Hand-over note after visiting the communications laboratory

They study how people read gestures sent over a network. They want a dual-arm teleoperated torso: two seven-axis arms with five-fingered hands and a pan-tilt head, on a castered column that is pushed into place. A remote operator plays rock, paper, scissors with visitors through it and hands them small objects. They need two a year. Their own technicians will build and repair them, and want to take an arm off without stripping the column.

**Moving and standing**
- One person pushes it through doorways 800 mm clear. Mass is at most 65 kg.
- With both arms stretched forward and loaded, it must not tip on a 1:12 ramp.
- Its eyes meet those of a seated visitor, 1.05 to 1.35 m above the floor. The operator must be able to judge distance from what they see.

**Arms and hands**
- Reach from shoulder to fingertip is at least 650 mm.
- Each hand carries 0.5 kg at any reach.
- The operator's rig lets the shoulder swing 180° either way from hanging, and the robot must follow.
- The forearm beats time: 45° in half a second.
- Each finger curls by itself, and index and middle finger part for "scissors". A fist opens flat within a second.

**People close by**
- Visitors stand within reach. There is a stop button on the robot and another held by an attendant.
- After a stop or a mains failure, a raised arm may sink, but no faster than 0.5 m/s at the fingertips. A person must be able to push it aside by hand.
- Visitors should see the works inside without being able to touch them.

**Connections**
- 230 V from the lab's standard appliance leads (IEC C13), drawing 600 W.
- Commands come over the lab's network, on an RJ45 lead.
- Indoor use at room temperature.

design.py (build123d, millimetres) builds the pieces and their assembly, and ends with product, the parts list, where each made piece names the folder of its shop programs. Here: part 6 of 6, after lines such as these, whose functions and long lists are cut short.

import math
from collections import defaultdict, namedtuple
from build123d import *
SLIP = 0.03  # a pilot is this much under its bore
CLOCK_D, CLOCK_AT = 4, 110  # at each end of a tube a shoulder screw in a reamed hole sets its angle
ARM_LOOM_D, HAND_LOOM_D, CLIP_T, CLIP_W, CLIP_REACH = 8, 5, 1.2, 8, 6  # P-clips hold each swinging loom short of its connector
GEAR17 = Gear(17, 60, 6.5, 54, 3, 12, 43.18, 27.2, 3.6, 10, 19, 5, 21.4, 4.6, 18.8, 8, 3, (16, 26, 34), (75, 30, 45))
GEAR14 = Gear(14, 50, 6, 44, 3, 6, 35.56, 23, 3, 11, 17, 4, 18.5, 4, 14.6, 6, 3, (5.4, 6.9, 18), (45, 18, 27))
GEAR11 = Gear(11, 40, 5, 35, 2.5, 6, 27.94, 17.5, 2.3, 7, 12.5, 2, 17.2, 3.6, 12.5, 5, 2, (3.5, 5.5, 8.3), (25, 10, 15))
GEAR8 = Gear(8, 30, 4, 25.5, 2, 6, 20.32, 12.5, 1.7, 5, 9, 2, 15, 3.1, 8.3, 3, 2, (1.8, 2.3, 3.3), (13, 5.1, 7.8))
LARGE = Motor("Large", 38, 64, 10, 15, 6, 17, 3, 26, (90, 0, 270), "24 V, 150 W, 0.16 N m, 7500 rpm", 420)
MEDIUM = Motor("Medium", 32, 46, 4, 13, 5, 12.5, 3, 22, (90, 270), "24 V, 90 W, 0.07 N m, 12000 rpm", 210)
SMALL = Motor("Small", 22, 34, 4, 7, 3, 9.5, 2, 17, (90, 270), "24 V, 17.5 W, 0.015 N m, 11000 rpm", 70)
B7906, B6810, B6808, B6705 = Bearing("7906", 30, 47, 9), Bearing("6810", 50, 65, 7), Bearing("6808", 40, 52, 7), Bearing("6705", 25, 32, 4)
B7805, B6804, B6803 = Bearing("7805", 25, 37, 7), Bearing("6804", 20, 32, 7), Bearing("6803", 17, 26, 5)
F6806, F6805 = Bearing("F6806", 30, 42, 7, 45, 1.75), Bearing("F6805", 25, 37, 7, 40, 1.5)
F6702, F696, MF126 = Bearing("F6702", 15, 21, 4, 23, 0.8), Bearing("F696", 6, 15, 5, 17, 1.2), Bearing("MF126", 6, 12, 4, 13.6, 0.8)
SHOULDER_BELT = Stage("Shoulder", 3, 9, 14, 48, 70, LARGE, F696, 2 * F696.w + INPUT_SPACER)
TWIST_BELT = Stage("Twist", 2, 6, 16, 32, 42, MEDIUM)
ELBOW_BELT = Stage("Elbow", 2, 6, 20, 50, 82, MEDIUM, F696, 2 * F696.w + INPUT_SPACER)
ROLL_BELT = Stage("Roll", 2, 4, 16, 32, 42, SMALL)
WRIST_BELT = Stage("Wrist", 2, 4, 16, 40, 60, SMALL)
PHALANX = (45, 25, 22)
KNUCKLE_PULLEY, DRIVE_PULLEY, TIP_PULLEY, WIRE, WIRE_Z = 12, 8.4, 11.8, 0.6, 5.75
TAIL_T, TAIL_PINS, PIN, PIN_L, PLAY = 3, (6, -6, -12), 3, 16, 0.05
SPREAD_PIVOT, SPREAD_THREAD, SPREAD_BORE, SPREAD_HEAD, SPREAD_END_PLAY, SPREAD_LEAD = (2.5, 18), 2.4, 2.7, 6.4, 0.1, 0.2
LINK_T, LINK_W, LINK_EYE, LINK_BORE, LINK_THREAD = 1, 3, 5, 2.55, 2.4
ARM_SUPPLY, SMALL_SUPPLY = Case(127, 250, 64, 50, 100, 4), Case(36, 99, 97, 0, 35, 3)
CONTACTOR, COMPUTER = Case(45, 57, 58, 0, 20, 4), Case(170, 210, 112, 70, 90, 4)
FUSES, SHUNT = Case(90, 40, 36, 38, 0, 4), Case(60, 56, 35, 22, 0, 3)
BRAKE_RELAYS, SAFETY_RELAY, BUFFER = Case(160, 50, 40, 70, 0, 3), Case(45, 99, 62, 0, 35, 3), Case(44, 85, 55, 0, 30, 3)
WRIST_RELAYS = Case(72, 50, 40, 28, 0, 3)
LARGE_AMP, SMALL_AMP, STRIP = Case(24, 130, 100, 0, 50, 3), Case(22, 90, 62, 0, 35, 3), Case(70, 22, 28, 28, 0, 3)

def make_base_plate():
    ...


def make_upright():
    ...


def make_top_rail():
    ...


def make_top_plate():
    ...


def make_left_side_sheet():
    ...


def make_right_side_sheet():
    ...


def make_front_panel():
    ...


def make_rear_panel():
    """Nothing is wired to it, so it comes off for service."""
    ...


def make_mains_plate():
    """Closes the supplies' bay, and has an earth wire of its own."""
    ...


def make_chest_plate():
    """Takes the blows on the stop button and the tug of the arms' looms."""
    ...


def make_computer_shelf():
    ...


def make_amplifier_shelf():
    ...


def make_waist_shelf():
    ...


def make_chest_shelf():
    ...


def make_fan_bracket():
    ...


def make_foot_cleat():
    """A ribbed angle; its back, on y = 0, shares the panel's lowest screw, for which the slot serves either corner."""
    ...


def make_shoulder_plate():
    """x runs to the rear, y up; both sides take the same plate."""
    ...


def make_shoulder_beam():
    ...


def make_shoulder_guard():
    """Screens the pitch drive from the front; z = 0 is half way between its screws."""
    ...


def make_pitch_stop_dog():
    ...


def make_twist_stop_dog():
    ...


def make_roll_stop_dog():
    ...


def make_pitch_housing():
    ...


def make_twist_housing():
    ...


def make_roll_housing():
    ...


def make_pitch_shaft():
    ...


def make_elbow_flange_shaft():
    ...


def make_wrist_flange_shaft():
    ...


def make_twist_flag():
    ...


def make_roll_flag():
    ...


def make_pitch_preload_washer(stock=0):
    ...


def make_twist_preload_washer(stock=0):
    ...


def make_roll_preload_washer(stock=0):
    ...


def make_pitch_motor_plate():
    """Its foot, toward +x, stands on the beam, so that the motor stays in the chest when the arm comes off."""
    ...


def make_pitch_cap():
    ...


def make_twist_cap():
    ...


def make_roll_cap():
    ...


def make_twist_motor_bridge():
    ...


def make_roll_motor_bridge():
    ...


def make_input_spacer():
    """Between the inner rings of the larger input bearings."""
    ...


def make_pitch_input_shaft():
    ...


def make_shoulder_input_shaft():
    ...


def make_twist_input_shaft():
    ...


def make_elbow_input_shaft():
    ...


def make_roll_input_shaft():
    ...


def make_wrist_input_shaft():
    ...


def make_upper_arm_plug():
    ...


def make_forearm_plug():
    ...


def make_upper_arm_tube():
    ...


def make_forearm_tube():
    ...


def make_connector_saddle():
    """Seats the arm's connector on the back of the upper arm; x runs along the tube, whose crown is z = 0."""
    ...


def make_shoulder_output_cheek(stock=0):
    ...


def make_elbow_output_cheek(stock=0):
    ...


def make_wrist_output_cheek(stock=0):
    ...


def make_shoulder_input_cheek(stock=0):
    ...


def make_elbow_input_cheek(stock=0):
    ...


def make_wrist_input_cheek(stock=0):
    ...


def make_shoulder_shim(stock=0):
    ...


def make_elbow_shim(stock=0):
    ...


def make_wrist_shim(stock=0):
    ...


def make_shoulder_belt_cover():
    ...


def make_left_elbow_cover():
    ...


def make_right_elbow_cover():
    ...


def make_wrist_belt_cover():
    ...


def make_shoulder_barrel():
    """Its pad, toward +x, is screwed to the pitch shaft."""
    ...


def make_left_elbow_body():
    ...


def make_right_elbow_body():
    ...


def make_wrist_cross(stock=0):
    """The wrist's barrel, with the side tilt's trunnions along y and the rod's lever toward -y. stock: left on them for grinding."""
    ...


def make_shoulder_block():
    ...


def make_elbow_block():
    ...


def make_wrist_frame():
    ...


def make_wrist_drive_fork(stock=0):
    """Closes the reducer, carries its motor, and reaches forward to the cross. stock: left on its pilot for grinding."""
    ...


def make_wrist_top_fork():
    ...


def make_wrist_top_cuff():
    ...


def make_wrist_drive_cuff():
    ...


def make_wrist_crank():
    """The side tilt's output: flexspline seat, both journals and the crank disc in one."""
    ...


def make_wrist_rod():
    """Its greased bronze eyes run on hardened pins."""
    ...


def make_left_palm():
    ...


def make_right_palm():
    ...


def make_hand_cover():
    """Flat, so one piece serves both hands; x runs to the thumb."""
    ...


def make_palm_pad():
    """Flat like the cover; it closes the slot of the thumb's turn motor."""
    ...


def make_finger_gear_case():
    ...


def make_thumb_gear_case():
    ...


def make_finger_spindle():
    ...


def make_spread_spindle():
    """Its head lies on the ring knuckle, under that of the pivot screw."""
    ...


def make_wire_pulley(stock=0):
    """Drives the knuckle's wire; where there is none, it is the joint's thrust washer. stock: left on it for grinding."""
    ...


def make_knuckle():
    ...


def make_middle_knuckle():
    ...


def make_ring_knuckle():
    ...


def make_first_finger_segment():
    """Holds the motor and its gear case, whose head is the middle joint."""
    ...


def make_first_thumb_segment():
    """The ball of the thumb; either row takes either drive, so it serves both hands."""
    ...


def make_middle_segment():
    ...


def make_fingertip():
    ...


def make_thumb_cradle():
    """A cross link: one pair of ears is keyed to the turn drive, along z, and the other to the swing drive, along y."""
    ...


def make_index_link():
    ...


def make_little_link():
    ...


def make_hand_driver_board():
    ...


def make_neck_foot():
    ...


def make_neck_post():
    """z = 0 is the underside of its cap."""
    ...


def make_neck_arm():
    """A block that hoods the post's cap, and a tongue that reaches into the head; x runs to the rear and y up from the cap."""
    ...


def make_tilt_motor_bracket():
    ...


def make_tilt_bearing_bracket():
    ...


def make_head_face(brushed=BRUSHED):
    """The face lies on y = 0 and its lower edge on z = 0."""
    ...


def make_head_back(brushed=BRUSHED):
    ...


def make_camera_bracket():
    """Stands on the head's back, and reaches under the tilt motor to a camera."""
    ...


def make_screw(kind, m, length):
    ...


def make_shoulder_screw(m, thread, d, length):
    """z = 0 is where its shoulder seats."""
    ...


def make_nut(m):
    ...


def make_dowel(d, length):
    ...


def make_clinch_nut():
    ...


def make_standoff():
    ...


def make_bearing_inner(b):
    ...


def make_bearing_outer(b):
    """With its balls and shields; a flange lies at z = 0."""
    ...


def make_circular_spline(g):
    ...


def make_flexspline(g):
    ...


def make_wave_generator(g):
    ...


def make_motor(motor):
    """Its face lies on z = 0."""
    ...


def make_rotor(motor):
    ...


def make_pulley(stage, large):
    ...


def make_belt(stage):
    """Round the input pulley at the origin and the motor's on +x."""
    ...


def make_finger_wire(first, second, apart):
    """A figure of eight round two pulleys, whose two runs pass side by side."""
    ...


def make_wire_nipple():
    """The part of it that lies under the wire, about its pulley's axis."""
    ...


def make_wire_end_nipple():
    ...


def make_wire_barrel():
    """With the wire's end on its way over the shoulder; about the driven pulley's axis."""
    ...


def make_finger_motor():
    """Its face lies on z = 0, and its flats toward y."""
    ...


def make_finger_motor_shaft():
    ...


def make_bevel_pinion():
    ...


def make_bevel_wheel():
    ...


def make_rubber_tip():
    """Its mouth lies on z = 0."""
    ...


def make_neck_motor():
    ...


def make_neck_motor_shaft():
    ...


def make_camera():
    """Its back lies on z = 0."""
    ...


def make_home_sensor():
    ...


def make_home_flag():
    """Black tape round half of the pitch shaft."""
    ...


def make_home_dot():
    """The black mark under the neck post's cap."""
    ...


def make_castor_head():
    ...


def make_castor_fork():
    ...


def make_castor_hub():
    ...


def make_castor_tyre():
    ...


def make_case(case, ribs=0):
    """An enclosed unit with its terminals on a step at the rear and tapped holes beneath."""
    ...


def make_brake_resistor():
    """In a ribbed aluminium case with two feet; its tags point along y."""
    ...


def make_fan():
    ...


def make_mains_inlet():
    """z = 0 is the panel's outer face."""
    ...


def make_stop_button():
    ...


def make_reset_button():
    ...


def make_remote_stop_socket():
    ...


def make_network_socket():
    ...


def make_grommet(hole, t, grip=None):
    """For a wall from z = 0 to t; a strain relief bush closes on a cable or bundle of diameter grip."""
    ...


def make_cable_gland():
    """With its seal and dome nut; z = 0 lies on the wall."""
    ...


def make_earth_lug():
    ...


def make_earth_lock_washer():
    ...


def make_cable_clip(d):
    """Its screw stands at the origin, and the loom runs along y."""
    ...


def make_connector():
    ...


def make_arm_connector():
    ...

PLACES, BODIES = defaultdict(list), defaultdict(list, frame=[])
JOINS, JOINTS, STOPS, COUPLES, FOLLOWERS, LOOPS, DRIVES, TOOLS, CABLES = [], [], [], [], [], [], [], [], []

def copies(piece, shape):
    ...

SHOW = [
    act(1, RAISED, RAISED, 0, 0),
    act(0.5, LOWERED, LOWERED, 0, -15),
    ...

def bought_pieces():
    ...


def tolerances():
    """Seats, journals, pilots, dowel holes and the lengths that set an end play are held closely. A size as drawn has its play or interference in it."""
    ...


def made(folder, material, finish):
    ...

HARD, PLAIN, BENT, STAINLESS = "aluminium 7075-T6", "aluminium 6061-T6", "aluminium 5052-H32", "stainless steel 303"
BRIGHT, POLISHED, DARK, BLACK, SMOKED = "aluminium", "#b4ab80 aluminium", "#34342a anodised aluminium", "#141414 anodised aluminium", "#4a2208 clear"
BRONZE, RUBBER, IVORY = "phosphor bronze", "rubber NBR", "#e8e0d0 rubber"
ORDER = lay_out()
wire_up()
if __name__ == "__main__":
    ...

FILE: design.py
    assembly = Compound(children=[
        *copies("Base plate", make_base_plate()),  # Base plate
        *copies("Upright", make_upright()),  # Upright
        *copies("Computer shelf", make_computer_shelf()),  # Computer shelf
        *copies("Amplifier shelf", make_amplifier_shelf()),  # Amplifier shelf
        *copies("Fan bracket", make_fan_bracket()),  # Fan bracket
        *copies("Waist shelf", make_waist_shelf()),  # Waist shelf
        *copies("Chest shelf", make_chest_shelf()),  # Chest shelf
        *copies("Hand driver board", make_hand_driver_board()),  # Hand driver board
        *copies("Shoulder beam", make_shoulder_beam()),  # Shoulder beam
        *copies("Shoulder plate", make_shoulder_plate()),  # Shoulder plate
        *copies("Head back", make_head_back()),  # Head back
        *copies("Camera bracket", make_camera_bracket()),  # Camera bracket
        *copies("Neck arm", make_neck_arm()),  # Neck arm
        *copies("Neck post", make_neck_post()),  # Neck post
        *copies("Tilt bearing bracket", make_tilt_bearing_bracket()),  # Tilt bearing bracket
        *copies("Tilt motor bracket", make_tilt_motor_bracket()),  # Tilt motor bracket
        *copies("Head face", make_head_face()),  # Head face
        *copies("Neck foot", make_neck_foot()),  # Neck foot
        *copies("Top plate", make_top_plate()),  # Top plate
        *copies("Top rail", make_top_rail()),  # Top rail
        *copies("Pitch housing", make_pitch_housing()),  # Pitch housing
        *copies("Pitch shaft", make_pitch_shaft()),  # Pitch shaft
        *copies("Pitch preload washer", make_pitch_preload_washer()),  # Pitch preload washer
        *copies("Pitch input shaft", make_pitch_input_shaft()),  # Pitch input shaft
        *copies("Pitch cap", make_pitch_cap()),  # Pitch cap
        *copies("Pitch motor plate", make_pitch_motor_plate()),  # Pitch motor plate
        *copies("Shoulder barrel", make_shoulder_barrel()),  # Shoulder barrel
        *copies("Shoulder block", make_shoulder_block()),  # Shoulder block
        *copies("Shoulder output cheek", make_shoulder_output_cheek()),  # Shoulder output cheek
        *copies("Shoulder input cheek", make_shoulder_input_cheek()),  # Shoulder input cheek
        *copies("Shoulder input shaft", make_shoulder_input_shaft()),  # Shoulder input shaft
        *copies("Shoulder belt cover", make_shoulder_belt_cover()),  # Shoulder belt cover
        *copies("Upper arm plug", make_upper_arm_plug()),  # Upper arm plug
        *copies("Upper arm tube", make_upper_arm_tube()),  # Upper arm tube
        *copies("Elbow flange shaft", make_elbow_flange_shaft()),  # Elbow flange shaft
        *copies("Twist preload washer", make_twist_preload_washer()),  # Twist preload washer
        *copies("Twist input shaft", make_twist_input_shaft()),  # Twist input shaft
        *copies("Twist housing", make_twist_housing()),  # Twist housing
        *copies("Twist cap", make_twist_cap()),  # Twist cap
        *copies("Twist motor bridge", make_twist_motor_bridge()),  # Twist motor bridge
        *copies("Elbow block", make_elbow_block()),  # Elbow block
        *copies("Left elbow body", make_left_elbow_body()),  # Left elbow body
        *copies("Elbow output cheek", make_elbow_output_cheek()),  # Elbow output cheek
        *copies("Elbow input cheek", make_elbow_input_cheek()),  # Elbow input cheek
        *copies("Elbow input shaft", make_elbow_input_shaft()),  # Elbow input shaft
        *copies("Left elbow cover", make_left_elbow_cover()),  # Left elbow cover
        *copies("Right elbow cover", make_right_elbow_cover()),  # Right elbow cover
        *copies("Forearm plug", make_forearm_plug()),  # Forearm plug
        *copies("Forearm tube", make_forearm_tube()),  # Forearm tube
        *copies("Wrist flange shaft", make_wrist_flange_shaft()),  # Wrist flange shaft
        *copies("Roll preload washer", make_roll_preload_washer()),  # Roll preload washer
        *copies("Roll input shaft", make_roll_input_shaft()),  # Roll input shaft
        *copies("Roll housing", make_roll_housing()),  # Roll housing
        *copies("Roll cap", make_roll_cap()),  # Roll cap
        *copies("Roll motor bridge", make_roll_motor_bridge()),  # Roll motor bridge
        *copies("Wrist cross", make_wrist_cross()),  # Wrist cross
        *copies("Left palm", make_left_palm()),  # Left palm
        *copies("Wrist output cheek", make_wrist_output_cheek()),  # Wrist output cheek
        *copies("Wrist input cheek", make_wrist_input_cheek()),  # Wrist input cheek
        *copies("Wrist input shaft", make_wrist_input_shaft()),  # Wrist input shaft
        *copies("Wrist belt cover", make_wrist_belt_cover()),  # Wrist belt cover
        *copies("Knuckle", make_knuckle()),  # Knuckle
        *copies("First finger segment", make_first_finger_segment()),  # First finger segment
        *copies("Middle segment", make_middle_segment()),  # Middle segment
        *copies("Fingertip", make_fingertip()),  # Fingertip
        *copies("Middle knuckle", make_middle_knuckle()),  # Middle knuckle
        *copies("Ring knuckle", make_ring_knuckle()),  # Ring knuckle
        *copies("Index link", make_index_link()),  # Index link
        *copies("Little link", make_little_link()),  # Little link
        *copies("Thumb cradle", make_thumb_cradle()),  # Thumb cradle
        *copies("Finger gear case", make_finger_gear_case()),  # Finger gear case
        *copies("Thumb gear case", make_thumb_gear_case()),  # Thumb gear case
        *copies("Finger spindle", make_finger_spindle()),  # Finger spindle
        *copies("Spread spindle", make_spread_spindle()),  # Spread spindle
        *copies("Wire pulley", make_wire_pulley()),  # Wire pulley
        *copies("Palm pad", make_palm_pad()),  # Palm pad
        *copies("First thumb segment", make_first_thumb_segment()),  # First thumb segment
        *copies("Hand cover", make_hand_cover()),  # Hand cover
        *copies("Wrist crank", make_wrist_crank()),  # Wrist crank
        *copies("Wrist rod", make_wrist_rod()),  # Wrist rod
        *copies("Wrist frame", make_wrist_frame()),  # Wrist frame
        *copies("Wrist drive fork", make_wrist_drive_fork()),  # Wrist drive fork
        *copies("Wrist top fork", make_wrist_top_fork()),  # Wrist top fork
        *copies("Wrist top cuff", make_wrist_top_cuff()),  # Wrist top cuff
        *copies("Wrist drive cuff", make_wrist_drive_cuff()),  # Wrist drive cuff
        *copies("Right elbow body", make_right_elbow_body()),  # Right elbow body
        *copies("Right palm", make_right_palm()),  # Right palm
        *copies("Left side sheet", make_left_side_sheet()),  # Left side sheet
        *copies("Right side sheet", make_right_side_sheet()),  # Right side sheet
        *copies("Shoulder guard", make_shoulder_guard()),  # Shoulder guard
        *copies("Rear panel", make_rear_panel()),  # Rear panel
        *copies("Front panel", make_front_panel()),  # Front panel
        *copies("Foot cleat", make_foot_cleat()),  # Foot cleat
        *copies("Mains plate", make_mains_plate()),  # Mains plate
        *copies("Chest plate", make_chest_plate()),  # Chest plate
        *copies("Pitch stop dog", make_pitch_stop_dog()),  # Pitch stop dog
        *copies("Twist stop dog", make_twist_stop_dog()),  # Twist stop dog
        *copies("Roll stop dog", make_roll_stop_dog()),  # Roll stop dog
        *copies("Twist flag", make_twist_flag()),  # Twist flag
        *copies("Roll flag", make_roll_flag()),  # Roll flag
        *copies("Shoulder shim", make_shoulder_shim()),  # Shoulder shim
        *copies("Elbow shim", make_elbow_shim()),  # Elbow shim
        *copies("Wrist shim", make_wrist_shim()),  # Wrist shim
        *copies("Input spacer", make_input_spacer()),  # Input spacer
        *copies("Connector saddle", make_connector_saddle()),  # Connector saddle
        *copies("Arm connector", make_arm_connector()),  # Arm connector
        *copies("Arm supply", make_case(ARM_SUPPLY, ribs=4)),  # Arm supply
        *copies("Bearing 6705 inner ring", make_bearing_inner(B6705)),  # Bearing 6705 inner ring
        *copies("Bearing 6705 outer ring", make_bearing_outer(B6705)),  # Bearing 6705 outer ring
        *copies("Bearing 6803 inner ring", make_bearing_inner(B6803)),  # Bearing 6803 inner ring
        *copies("Bearing 6803 outer ring", make_bearing_outer(B6803)),  # Bearing 6803 outer ring
        *copies("Bearing 6804 inner ring", make_bearing_inner(B6804)),  # Bearing 6804 inner ring
        *copies("Bearing 6804 outer ring", make_bearing_outer(B6804)),  # Bearing 6804 outer ring
        *copies("Bearing 7805 inner ring", make_bearing_inner(B7805)),  # Bearing 7805 inner ring
        *copies("Bearing 7805 outer ring", make_bearing_outer(B7805)),  # Bearing 7805 outer ring
        *copies("Bearing 6808 inner ring", make_bearing_inner(B6808)),  # Bearing 6808 inner ring

        *copies("Bearing 6808 outer ring", make_bearing_outer(B6808)),  # Bearing 6808 outer ring
        *copies("Bearing 6810 inner ring", make_bearing_inner(B6810)),  # Bearing 6810 inner ring
        *copies("Bearing 6810 outer ring", make_bearing_outer(B6810)),  # Bearing 6810 outer ring
        *copies("Bearing 7906 inner ring", make_bearing_inner(B7906)),  # Bearing 7906 inner ring
        *copies("Bearing 7906 outer ring", make_bearing_outer(B7906)),  # Bearing 7906 outer ring
        *copies("Bearing F6702 inner ring", make_bearing_inner(F6702)),  # Bearing F6702 inner ring
        *copies("Bearing F6702 outer ring", make_bearing_outer(F6702)),  # Bearing F6702 outer ring
        *copies("Bearing F6805 inner ring", make_bearing_inner(F6805)),  # Bearing F6805 inner ring
        *copies("Bearing F6805 outer ring", make_bearing_outer(F6805)),  # Bearing F6805 outer ring
        *copies("Bearing F6806 inner ring", make_bearing_inner(F6806)),  # Bearing F6806 inner ring
        *copies("Bearing F6806 outer ring", make_bearing_outer(F6806)),  # Bearing F6806 outer ring
        *copies("Bearing F696 inner ring", make_bearing_inner(F696)),  # Bearing F696 inner ring
        *copies("Bearing F696 outer ring", make_bearing_outer(F696)),  # Bearing F696 outer ring
        *copies("Bearing MF126 inner ring", make_bearing_inner(MF126)),  # Bearing MF126 inner ring
        *copies("Bearing MF126 outer ring", make_bearing_outer(MF126)),  # Bearing MF126 outer ring
        *copies("Cable clip 5", make_cable_clip(HAND_LOOM_D)),  # Cable clip 5
        *copies("Cable clip 8", make_cable_clip(ARM_LOOM_D)),  # Cable clip 8
        *copies("Cable gland", make_cable_gland()),  # Cable gland
        *copies("Castor fork", make_castor_fork()),  # Castor fork
        *copies("Castor head", make_castor_head()),  # Castor head
        *copies("Castor hub", make_castor_hub()),  # Castor hub
        *copies("Castor tyre", make_castor_tyre()),  # Castor tyre
        *copies("Circular spline 11", make_circular_spline(GEAR11)),  # Circular spline 11
        *copies("Circular spline 14", make_circular_spline(GEAR14)),  # Circular spline 14
        *copies("Circular spline 17", make_circular_spline(GEAR17)),  # Circular spline 17
        *copies("Circular spline 8", make_circular_spline(GEAR8)),  # Circular spline 8
        *copies("Clinch nut", make_clinch_nut()),  # Clinch nut
        *copies("Connector", make_connector()),  # Connector
        *copies("Contactor", make_case(CONTACTOR)),  # Contactor
        *copies("Control computer", make_case(COMPUTER, ribs=4)),  # Control computer
        *copies("Earth lock washer", make_earth_lock_washer()),  # Earth lock washer
        *copies("Earth lug", make_earth_lug()),  # Earth lug
        *copies("Elbow belt", make_belt(ELBOW_BELT)),  # Elbow belt
        *copies("Elbow input pulley", make_pulley(ELBOW_BELT, large=True)),  # Elbow input pulley
        *copies("Elbow motor pulley", make_pulley(ELBOW_BELT, large=False)),  # Elbow motor pulley
        *copies("Fan", make_fan()),  # Fan
        *copies("Finger motor", make_finger_motor()),  # Finger motor
        *copies("Finger motor shaft", make_finger_motor_shaft()),  # Finger motor shaft
        *copies("Bevel pinion", make_bevel_pinion()),  # Bevel pinion
        *copies("Bevel wheel", make_bevel_wheel()),  # Bevel wheel
        *copies("Rubber tip", make_rubber_tip()),  # Rubber tip
        *copies("Flexspline 11", make_flexspline(GEAR11)),  # Flexspline 11
        *copies("Flexspline 14", make_flexspline(GEAR14)),  # Flexspline 14
        *copies("Flexspline 17", make_flexspline(GEAR17)),  # Flexspline 17
        *copies("Flexspline 8", make_flexspline(GEAR8)),  # Flexspline 8
        *copies("Fuse block", make_case(FUSES)),  # Fuse block
        *copies("Grommet 8x2", make_grommet(8, 2)),  # Grommet 8x2
        *copies("Grommet 8x4", make_grommet(8, 4)),  # Grommet 8x4
        *copies("Grommet 8x6", make_grommet(8, 6)),  # Grommet 8x6
        *copies("Grommet 6x4", make_grommet(6, 4)),  # Grommet 6x4
        *copies("Hand supply", make_case(SMALL_SUPPLY, ribs=6)),  # Hand supply
        *copies("Home sensor", make_home_sensor()),  # Home sensor
        *copies("Camera", make_camera()),  # Camera
        *copies("Knuckle pivot screw", make_shoulder_screw(3, 5, 3.97, TAIL_T + 0.1)),  # Knuckle pivot screw
        *copies("Spread pivot screw", make_shoulder_screw(2, SPREAD_THREAD, *SPREAD_PIVOT)),  # Spread pivot screw
        *copies("Knuckle wire", make_finger_wire(KNUCKLE_PULLEY, DRIVE_PULLEY, PHALANX[0])),  # Knuckle wire
        *copies("Large amplifier", make_case(LARGE_AMP, ribs=5)),  # Large amplifier
        *copies("Large motor", make_motor(LARGE)),  # Large motor
        *copies("Large motor rotor", make_rotor(LARGE)),  # Large motor rotor
        *copies("Link screw", make_shoulder_screw(2, LINK_THREAD, 2.5, LINK_T + 0.2)),  # Link screw
        *copies("Logic supply", make_case(SMALL_SUPPLY, ribs=6)),  # Logic supply
        *copies("Mains inlet", make_mains_inlet()),  # Mains inlet
        *copies("Medium motor", make_motor(MEDIUM)),  # Medium motor
        *copies("Medium motor rotor", make_rotor(MEDIUM)),  # Medium motor rotor
        *copies("Neck motor", make_neck_motor()),  # Neck motor
        *copies("Neck motor shaft", make_neck_motor_shaft()),  # Neck motor shaft
        *copies("Network socket", make_network_socket()),  # Network socket
        *copies("Relief bush 14x3 for 5", make_grommet(14, 3, 5)),  # Relief bush 14x3 for 5
        *copies("Relief bush 8x1.5 for 3", make_grommet(8, 1.5, 3)),  # Relief bush 8x1.5 for 3
        *copies("Relief bush 8x4 for 3", make_grommet(8, 4, 3)),  # Relief bush 8x4 for 3
        *copies("Roll belt", make_belt(ROLL_BELT)),  # Roll belt
        *copies("Roll input pulley", make_pulley(ROLL_BELT, large=True)),  # Roll input pulley
        *copies("Roll motor pulley", make_pulley(ROLL_BELT, large=False)),  # Roll motor pulley
        *copies("Shoulder belt", make_belt(SHOULDER_BELT)),  # Shoulder belt
        *copies("Shoulder input pulley", make_pulley(SHOULDER_BELT, large=True)),  # Shoulder input pulley
        *copies("Shoulder motor pulley", make_pulley(SHOULDER_BELT, large=False)),  # Shoulder motor pulley
        *copies("Shunt regulator", make_case(SHUNT, ribs=3)),  # Shunt regulator
        *copies("Small amplifier", make_case(SMALL_AMP, ribs=3)),  # Small amplifier
        *copies("Small motor", make_motor(SMALL)),  # Small motor
        *copies("Small motor rotor", make_rotor(SMALL)),  # Small motor rotor
        *copies("Standoff", make_standoff()),  # Standoff
        *copies("Wire nipple", make_wire_nipple()),  # Wire nipple
        *copies("Wire end nipple", make_wire_end_nipple()),  # Wire end nipple
        *copies("Wire barrel", make_wire_barrel()),  # Wire barrel
        *copies("Home flag", make_home_flag()),  # Home flag
        *copies("Home dot", make_home_dot()),  # Home dot
        *copies("Reset button", make_reset_button()),  # Reset button
        *copies("Remote stop socket", make_remote_stop_socket()),  # Remote stop socket
        *copies("Brake relays", make_case(BRAKE_RELAYS)),  # Brake relays
        *copies("Wrist relays", make_case(WRIST_RELAYS)),  # Wrist relays
        *copies("Brake resistor", make_brake_resistor()),  # Brake resistor
        *copies("Buffer module", make_case(BUFFER)),  # Buffer module
        *copies("Safety relay", make_case(SAFETY_RELAY)),  # Safety relay
        *copies("Clocking screw", make_shoulder_screw(3, 5, CLOCK_D - SLIP, 2.1)),  # Clocking screw
        *copies("Crank pin 4x6", make_dowel(4, 6)),  # Crank pin 4x6
        *copies("Stop button", make_stop_button()),  # Stop button
        *copies("Terminal block", make_case(STRIP)),  # Terminal block
        *copies("Tip wire", make_finger_wire(DRIVE_PULLEY, TIP_PULLEY, PHALANX[1])),  # Tip wire
        *copies("Twist belt", make_belt(TWIST_BELT)),  # Twist belt
        *copies("Twist input pulley", make_pulley(TWIST_BELT, large=True)),  # Twist input pulley
        *copies("Twist motor pulley", make_pulley(TWIST_BELT, large=False)),  # Twist motor pulley
        *copies("Wave generator 11", make_wave_generator(GEAR11)),  # Wave generator 11
        *copies("Wave generator 14", make_wave_generator(GEAR14)),  # Wave generator 14
        *copies("Wave generator 17", make_wave_generator(GEAR17)),  # Wave generator 17
        *copies("Wave generator 8", make_wave_generator(GEAR8)),  # Wave generator 8
        *copies("Wrist belt", make_belt(WRIST_BELT)),  # Wrist belt
        *copies("Wrist input pulley", make_pulley(WRIST_BELT, large=True)),  # Wrist input pulley
        *copies("Wrist motor pulley", make_pulley(WRIST_BELT, large=False)),  # Wrist motor pulley
        *copies("Button screw M3x10, thread lock", make_screw("Button", 3, 10)),  # Button screw M3x10, thread lock
        *copies("Button screw M3x10", make_screw("Button", 3, 10)),  # Button screw M3x10
        *copies("Button screw M3x12", make_screw("Button", 3, 12)),  # Button screw M3x12
        *copies("Button screw M3x12, thread lock", make_screw("Button", 3, 12)),  # Button screw M3x12, thread lock
        *copies("Button screw M3x6, thread lock", make_screw("Button", 3, 6)),  # Button screw M3x6, thread lock
        *copies("Button screw M3x8", make_screw("Button", 3, 8)),  # Button screw M3x8
        *copies("Button screw M3x8, thread lock", make_screw("Button", 3, 8)),  # Button screw M3x8, thread lock
        *copies("Button screw M4x10", make_screw("Button", 4, 10)),  # Button screw M4x10
        *copies("Button screw M4x10, thread lock", make_screw("Button", 4, 10)),  # Button screw M4x10, thread lock
        *copies("Button screw M4x12, thread lock", make_screw("Button", 4, 12)),  # Button screw M4x12, thread lock
        *copies("Button screw M4x16", make_screw("Button", 4, 16)),  # Button screw M4x16
        *copies("Button screw M4x8, thread lock", make_screw("Button", 4, 8)),  # Button screw M4x8, thread lock
        *copies("Cap screw M1.6x5, thread lock", make_screw("Cap", 1.6, 5)),  # Cap screw M1.6x5, thread lock
        *copies("Cap screw M1.6x3, thread lock", make_screw("Cap", 1.6, 3)),  # Cap screw M1.6x3, thread lock
        *copies("Cap screw M1.6x4, thread lock", make_screw("Cap", 1.6, 4)),  # Cap screw M1.6x4, thread lock
        *copies("Countersunk screw M1.6x3, thread lock", make_screw("Countersunk", 1.6, 3)),  # Countersunk screw M1.6x3, thread lock
        *copies("Cap screw M2.5x16, thread lock", make_screw("Cap", 2.5, 16)),  # Cap screw M2.5x16, thread lock
        *copies("Cap screw M2.5x20, thread lock", make_screw("Cap", 2.5, 20)),  # Cap screw M2.5x20, thread lock
        *copies("Cap screw M2x5, thread lock", make_screw("Cap", 2, 5)),  # Cap screw M2x5, thread lock
        *copies("Cap screw M2x6, thread lock", make_screw("Cap", 2, 6)),  # Cap screw M2x6, thread lock
        *copies("Cap screw M2x8, thread lock", make_screw("Cap", 2, 8)),  # Cap screw M2x8, thread lock
        *copies("Cap screw M3x10, thread lock", make_screw("Cap", 3, 10)),  # Cap screw M3x10, thread lock
        *copies("Cap screw M3x12, thread lock", make_screw("Cap", 3, 12)),  # Cap screw M3x12, thread lock
        *copies("Cap screw M3x20, thread lock", make_screw("Cap", 3, 20)),  # Cap screw M3x20, thread lock
        *copies("Cap screw M4x10, thread lock", make_screw("Cap", 4, 10)),  # Cap screw M4x10, thread lock
        *copies("Cap screw M4x12, thread lock", make_screw("Cap", 4, 12)),  # Cap screw M4x12, thread lock
        *copies("Cap screw M4x6", make_screw("Cap", 4, 6)),  # Cap screw M4x6
        *copies("Cap screw M4x8", make_screw("Cap", 4, 8)),  # Cap screw M4x8
        *copies("Cap screw M5x12, thread lock", make_screw("Cap", 5, 12)),  # Cap screw M5x12, thread lock
        *copies("Cap screw M5x14, thread lock", make_screw("Cap", 5, 14)),  # Cap screw M5x14, thread lock
        *copies("Cap screw M5x20, thread lock", make_screw("Cap", 5, 20)),  # Cap screw M5x20, thread lock
        *copies("Cap screw M6x12, thread lock", make_screw("Cap", 6, 12)),  # Cap screw M6x12, thread lock
        *copies("Cap screw M6x25, thread lock", make_screw("Cap", 6, 25)),  # Cap screw M6x25, thread lock
        *copies("Cap screw M8x20, thread lock", make_screw("Cap", 8, 20)),  # Cap screw M8x20, thread lock
        *copies("Countersunk screw M2.5x10, thread lock", make_screw("Countersunk", 2.5, 10)),  # Countersunk screw M2.5x10, thread lock
        *copies("Countersunk screw M2.5x12, thread lock", make_screw("Countersunk", 2.5, 12)),  # Countersunk screw M2.5x12, thread lock
        *copies("Countersunk screw M2.5x18, thread lock", make_screw("Countersunk", 2.5, 18)),  # Countersunk screw M2.5x18, thread lock
        *copies("Countersunk screw M2.5x8, thread lock", make_screw("Countersunk", 2.5, 8)),  # Countersunk screw M2.5x8, thread lock
        *copies("Countersunk screw M3x10, thread lock", make_screw("Countersunk", 3, 10)),  # Countersunk screw M3x10, thread lock
        *copies("Countersunk screw M4x12, thread lock", make_screw("Countersunk", 4, 12)),  # Countersunk screw M4x12, thread lock
        *copies("Countersunk screw M4x25, thread lock", make_screw("Countersunk", 4, 25)),  # Countersunk screw M4x25, thread lock
        *copies("Countersunk screw M5x16, thread lock", make_screw("Countersunk", 5, 16)),  # Countersunk screw M5x16, thread lock
        *copies("Countersunk screw M5x30, thread lock", make_screw("Countersunk", 5, 30)),  # Countersunk screw M5x30, thread lock
        *copies("Dowel 2.5x6", make_dowel(2.5, 6)),  # Dowel 2.5x6
        *copies("Dowel 3x16", make_dowel(3, 16)),  # Dowel 3x16
        *copies("Dowel 3x8", make_dowel(3, 8)),  # Dowel 3x8
        *copies("Dowel 4x10", make_dowel(4, 10)),  # Dowel 4x10
        *copies("Dowel 5x10", make_dowel(5, 10)),  # Dowel 5x10
        *copies("Dowel 6x14", make_dowel(6, 14)),  # Dowel 6x14
        *copies("Flange screw M4x12, thread lock", make_screw("Flange", 4, 12)),  # Flange screw M4x12, thread lock
        *copies("Flange screw M4x20, thread lock", make_screw("Flange", 4, 20)),  # Flange screw M4x20, thread lock
        *copies("Flange screw M3x6, thread lock", make_screw("Flange", 3, 6)),  # Flange screw M3x6, thread lock
        *copies("Flange screw M4x12", make_screw("Flange", 4, 12)),  # Flange screw M4x12
        *copies("Nut M12, thread lock", make_nut(12)),  # Nut M12, thread lock
        *copies("Nut M20", make_nut(20)),  # Nut M20
        *copies("Nut M22", make_nut(22)),  # Nut M22
        *copies("Nut M3", make_nut(3)),  # Nut M3
        *copies("Nut M4", make_nut(4)),  # Nut M4
        *copies("Set screw M2x2, thread lock", make_screw("Set", 2, 2)),  # Set screw M2x2, thread lock
        *copies("Set screw M2x3, thread lock", make_screw("Set", 2, 3)),  # Set screw M2x3, thread lock
        *copies("Set screw M2x4, thread lock", make_screw("Set", 2, 4)),  # Set screw M2x4, thread lock
        *copies("Set screw M3x4, thread lock", make_screw("Set", 3, 4)),  # Set screw M3x4, thread lock
        *copies("Set screw M4x6, thread lock", make_screw("Set", 4, 6)),  # Set screw M4x6, thread lock
        *copies("Set screw M6x6, thread lock", make_screw("Set", 6, 6)),  # Set screw M6x6, thread lock
    ])

    product = {
        "name": "Dual-arm teleoperation torso robot with five-fingered hands",
        "yearly": 2,
        "pieces": {
            "Base plate": made("base_plate", BENT, POLISHED),
            "Upright": made("upright", PLAIN, BRIGHT),
            "Computer shelf": made("computer_shelf", BENT, BRIGHT),
            "Amplifier shelf": made("amplifier_shelf", BENT, BRIGHT),
            "Fan bracket": made("fan_bracket", BENT, BRIGHT),
            "Waist shelf": made("waist_shelf", BENT, BRIGHT),
            "Chest shelf": made("chest_shelf", BENT, BRIGHT),
            "Hand driver board": made("hand_driver_board", "FR4", "green"),
            "Shoulder beam": made("shoulder_beam", PLAIN, BRIGHT),
            "Shoulder plate": made("shoulder_plate", PLAIN, BRIGHT),
            "Head back": made("head_back", BENT, "black paint"),
            "Camera bracket": made("camera_bracket", BENT, BRIGHT),
            "Neck arm": made("neck_arm", PLAIN, BLACK),
            "Neck post": made("neck_post", PLAIN, BRIGHT),
            "Tilt bearing bracket": made("tilt_bearing_bracket", PLAIN, BRIGHT),
            "Tilt motor bracket": made("tilt_motor_bracket", PLAIN, BRIGHT),
            "Head face": made("head_face", BENT, "#4b5044 paint"),
            "Neck foot": made("neck_foot", PLAIN, BLACK),
            "Top plate": made("top_plate", BENT, POLISHED),
            "Top rail": made("top_rail", PLAIN, BRIGHT),
            "Pitch housing": made("pitch_housing", HARD, BRIGHT),
            "Pitch shaft": made("pitch_shaft", HARD, BRIGHT),
            "Pitch preload washer": made("pitch_preload_washer", STAINLESS, "bright steel"),
            "Pitch input shaft": made("pitch_input_shaft", STAINLESS, "bright steel"),
            "Pitch cap": made("pitch_cap", HARD, BRIGHT),
            "Pitch motor plate": made("pitch_motor_plate", HARD, BRIGHT),
            "Shoulder barrel": made("shoulder_barrel", HARD, BRIGHT),
            "Shoulder block": made("shoulder_block", PLAIN, BRIGHT),
            "Shoulder output cheek": made("shoulder_output_cheek", HARD, BRIGHT),
            "Shoulder input cheek": made("shoulder_input_cheek", HARD, BRIGHT),
            "Shoulder input shaft": made("shoulder_input_shaft", STAINLESS, "bright steel"),
            "Shoulder belt cover": made("shoulder_belt_cover", PLAIN, BRIGHT),
            "Upper arm plug": made("upper_arm_plug", PLAIN, BRIGHT),
            "Upper arm tube": made("upper_arm_tube", PLAIN, BRIGHT),
            "Elbow flange shaft": made("elbow_flange_shaft", HARD, BRIGHT),
            "Twist preload washer": made("twist_preload_washer", STAINLESS, "bright steel"),
            "Twist input shaft": made("twist_input_shaft", STAINLESS, "bright steel"),
            "Twist housing": made("twist_housing", HARD, BRIGHT),
            "Twist cap": made("twist_cap", HARD, BRIGHT),
            "Twist motor bridge": made("twist_motor_bridge", HARD, BRIGHT),
            "Elbow block": made("elbow_block", PLAIN, "#8b917f anodised aluminium"),
            "Left elbow body": made("left_elbow_body", HARD, DARK),
            "Elbow output cheek": made("elbow_output_cheek", HARD, DARK),
            "Elbow input cheek": made("elbow_input_cheek", HARD, DARK),
            "Elbow input shaft": made("elbow_input_shaft", STAINLESS, "bright steel"),
            "Left elbow cover": made("left_elbow_cover", HARD, DARK),
            "Right elbow cover": made("right_elbow_cover", HARD, DARK),
            "Forearm plug": made("forearm_plug", PLAIN, BRIGHT),
            "Forearm tube": made("forearm_tube", PLAIN, BRIGHT),
            "Wrist flange shaft": made("wrist_flange_shaft", HARD, BRIGHT),
            "Roll preload washer": made("roll_preload_washer", STAINLESS, "bright steel"),
            "Roll input shaft": made("roll_input_shaft", STAINLESS, "bright steel"),
            "Roll housing": made("roll_housing", HARD, BRIGHT),
            "Roll cap": made("roll_cap", HARD, BRIGHT),
            "Roll motor bridge": made("roll_motor_bridge", HARD, BRIGHT),
            "Wrist cross": made("wrist_cross", HARD, BRIGHT),
            "Left palm": made("left_palm", HARD, BRIGHT),
            "Wrist output cheek": made("wrist_output_cheek", HARD, BRIGHT),
            "Wrist input cheek": made("wrist_input_cheek", HARD, BRIGHT),
            "Wrist input shaft": made("wrist_input_shaft", STAINLESS, "bright steel"),
            "Wrist belt cover": made("wrist_belt_cover", PLAIN, BRIGHT),
            "Knuckle": made("knuckle", HARD, BRIGHT),
            "First finger segment": made("first_finger_segment", HARD, BRIGHT),
            "Middle segment": made("middle_segment", HARD, BRIGHT),
            "Fingertip": made("fingertip", HARD, BRIGHT),
            "Middle knuckle": made("middle_knuckle", HARD, BRIGHT),
            "Ring knuckle": made("ring_knuckle", HARD, BRIGHT),
            "Index link": made("index_link", "stainless steel 304", "bright steel"),
            "Little link": made("little_link", "stainless steel 304", "bright steel"),
            "Thumb cradle": made("thumb_cradle", HARD, BRIGHT),
            "Finger gear case": made("finger_gear_case", HARD, BRIGHT),
            "Thumb gear case": made("thumb_gear_case", HARD, BRIGHT),
            "Finger spindle": made("finger_spindle", STAINLESS, "bright steel"),
            "Spread spindle": made("spread_spindle", STAINLESS, "bright steel"),
            "Wire pulley": made("wire_pulley", BRONZE, "bronze"),
            "Palm pad": made("palm_pad", RUBBER, IVORY),
            "First thumb segment": made("first_thumb_segment", HARD, BRIGHT),
            "Hand cover": made("hand_cover", BENT, BRIGHT),
            "Wrist crank": made("wrist_crank", HARD, BRIGHT),
            "Wrist rod": made("wrist_rod", BRONZE, "bronze"),
            "Wrist frame": made("wrist_frame", HARD, BRIGHT),
            "Wrist drive fork": made("wrist_drive_fork", HARD, BRIGHT),
            "Wrist top fork": made("wrist_top_fork", HARD, BRIGHT),
            "Wrist top cuff": made("wrist_top_cuff", "PA12", "#dcd8cc plastic"),
            "Wrist drive cuff": made("wrist_drive_cuff", "PA12", "#dcd8cc plastic"),
            "Right elbow body": made("right_elbow_body", HARD, DARK),
            "Right palm": made("right_palm", HARD, BRIGHT),
            "Left side sheet": made("left_side_sheet", BENT, POLISHED),
            "Right side sheet": made("right_side_sheet", BENT, POLISHED),
            "Shoulder guard": made("shoulder_guard", BENT, BRIGHT),
            "Rear panel": made("rear_panel", "acrylic", SMOKED),
            "Front panel": made("front_panel", "acrylic", SMOKED),
            "Foot cleat": made("foot_cleat", PLAIN, BRIGHT),
            "Mains plate": made("mains_plate", BENT, "black paint"),
            "Chest plate": made("chest_plate", BENT, "black paint"),
            "Pitch stop dog": made("pitch_stop_dog", STAINLESS, "bright steel"),
            "Twist stop dog": made("twist_stop_dog", STAINLESS, "bright steel"),
            "Roll stop dog": made("roll_stop_dog", STAINLESS, "bright steel"),
            "Twist flag": made("twist_flag", "PET", "black plastic"),
            "Roll flag": made("roll_flag", "PET", "black plastic"),
            "Shoulder shim": made("shoulder_shim", STAINLESS, "bright steel"),
            "Elbow shim": made("elbow_shim", STAINLESS, "bright steel"),
            "Wrist shim": made("wrist_shim", STAINLESS, "bright steel"),
            "Input spacer": made("input_spacer", STAINLESS, "bright steel"),
            "Connector saddle": made("connector_saddle", "PA12", "light grey plastic"),
            **bought_pieces(),
        },
        "bodies": dict(BODIES),
        "joins": JOINS,
        "joints": JOINTS,
        "stops": STOPS,
        "couples": COUPLES,
        "followers": FOLLOWERS,
        "loops": LOOPS,
        "drives": DRIVES,
        "tools": TOOLS,
        "tolerances": tolerances(),
        # Rails, all fed from the fused and switched 230 V inlet; base plate and mains plate are each earthed at a screw of their own
        #   24 V, 42 A, arm supply and buffer module -> 6 mm2 cores -> contactor -> fuse block. Two 2 A fuses, fed ahead of the contactor, serve the
        #     safety relay and the three fans.
        #     A 20 A fuse for each arm -> 2.5 mm2 plus and return -> its own four large amplifiers (18 A together at rated torque): J1 to J4.
        #       Their outputs pass the brake relays. The shunt regulator burns what the arms give back.
        #     10 A fuse -> 1 mm2 pair -> the eight small amplifiers (4 A peak): J5 to J7, neck pan and tilt.
        #     Pale leads take each output to the chest's terminal blocks. From there those of J5 to J7 pass the wrist relays.
        #   6 V, 12 A, hand supply -> contactor's second pole -> two fused hand driver boards, eight bridges each -> terminal blocks. Each bridge
        #     bears the 0.6 A of a stalled motor and reports its current, which the computer folds back to 0.25 A after two seconds.
        #   5 V, 15 A, logic supply -> 10 A fuse -> computer -> grey cables: set points to amplifiers and boards, and, over a 0.5 A fuse in each
        #     terminal block, the 32 encoders and seven home sensors, which stay alive in a stop. Commands come in by the network socket.
        #     A USB cable from the computer feeds and reads the head's two cameras (0.4 A).
        # Stop: the button and the socket for the attendant's button lie in both channels of the safety relay, with two cores for each; the
        #   computer's watchdog and the buffer's mains-good contact trip it too. It closes again only on the reset button, with the contactor's
        #   mirror contact shut. Its instant contacts set the large amplifiers' stop inputs: they brake at their current limit (6.5 A, 34 N m at
        #   the shoulder; 0.3 s from full speed), on the buffer's charge if the mains is gone. After 0.5 s it drops the contactor and all three relay
        #   modules: the first puts each motor of J1 to J4 on its 1.5 ohm resistor, the second bridges that, and the third shorts J5 to J7. A level, loaded arm then draws 3.2 A,
        #   sinks at about 13 degrees a second at the shoulder and 26 at the elbow, and can still be pushed aside. No joint has a holding brake.
        #   An amplifier that fails drops its own relay of the first module at once: the resistor holds the current to 13 A, and the reducer
        #   to about 55 N m of the 70 that it bears in an emergency.
        # From a terminal block: leads to the J1 motor and sensor, to a neck motor and its sensor, and the arm's loom through its gland to the
        #   connector on the back of the upper arm (six wires of 0.75 mm2; 22 for the small motors, 30 signals and a shared 5 V pair).
        #   From there: J2, J3 and its sensor, J4, and a loom through two clips to the forearm's connector on the back of the elbow.
        #   From there, through a clip: J5 and its sensor; and through another on the wrist, leads to J6 and J7, and a loom through a third to the
        #   hand's connector with the leads of its eight motors.
        # Zero: J1, J3 and J5 creep toward the edge of their half-circle flag, whose other edge trips the watchdog at half a turn; one that stands
        #   beyond it meets its stop within four degrees, stalls, and searches the other way. The neck's pan seeks its mark between its stops;
        #   the other axes creep, at low current, onto their stop pin or their gear case's corner, and the spread closes the fingers.
        "cables": CABLES,
        "order": ORDER,
        "show": SHOW,
        "spec": {"grams": 55000, "volts": 230, "watts": 600},
    }
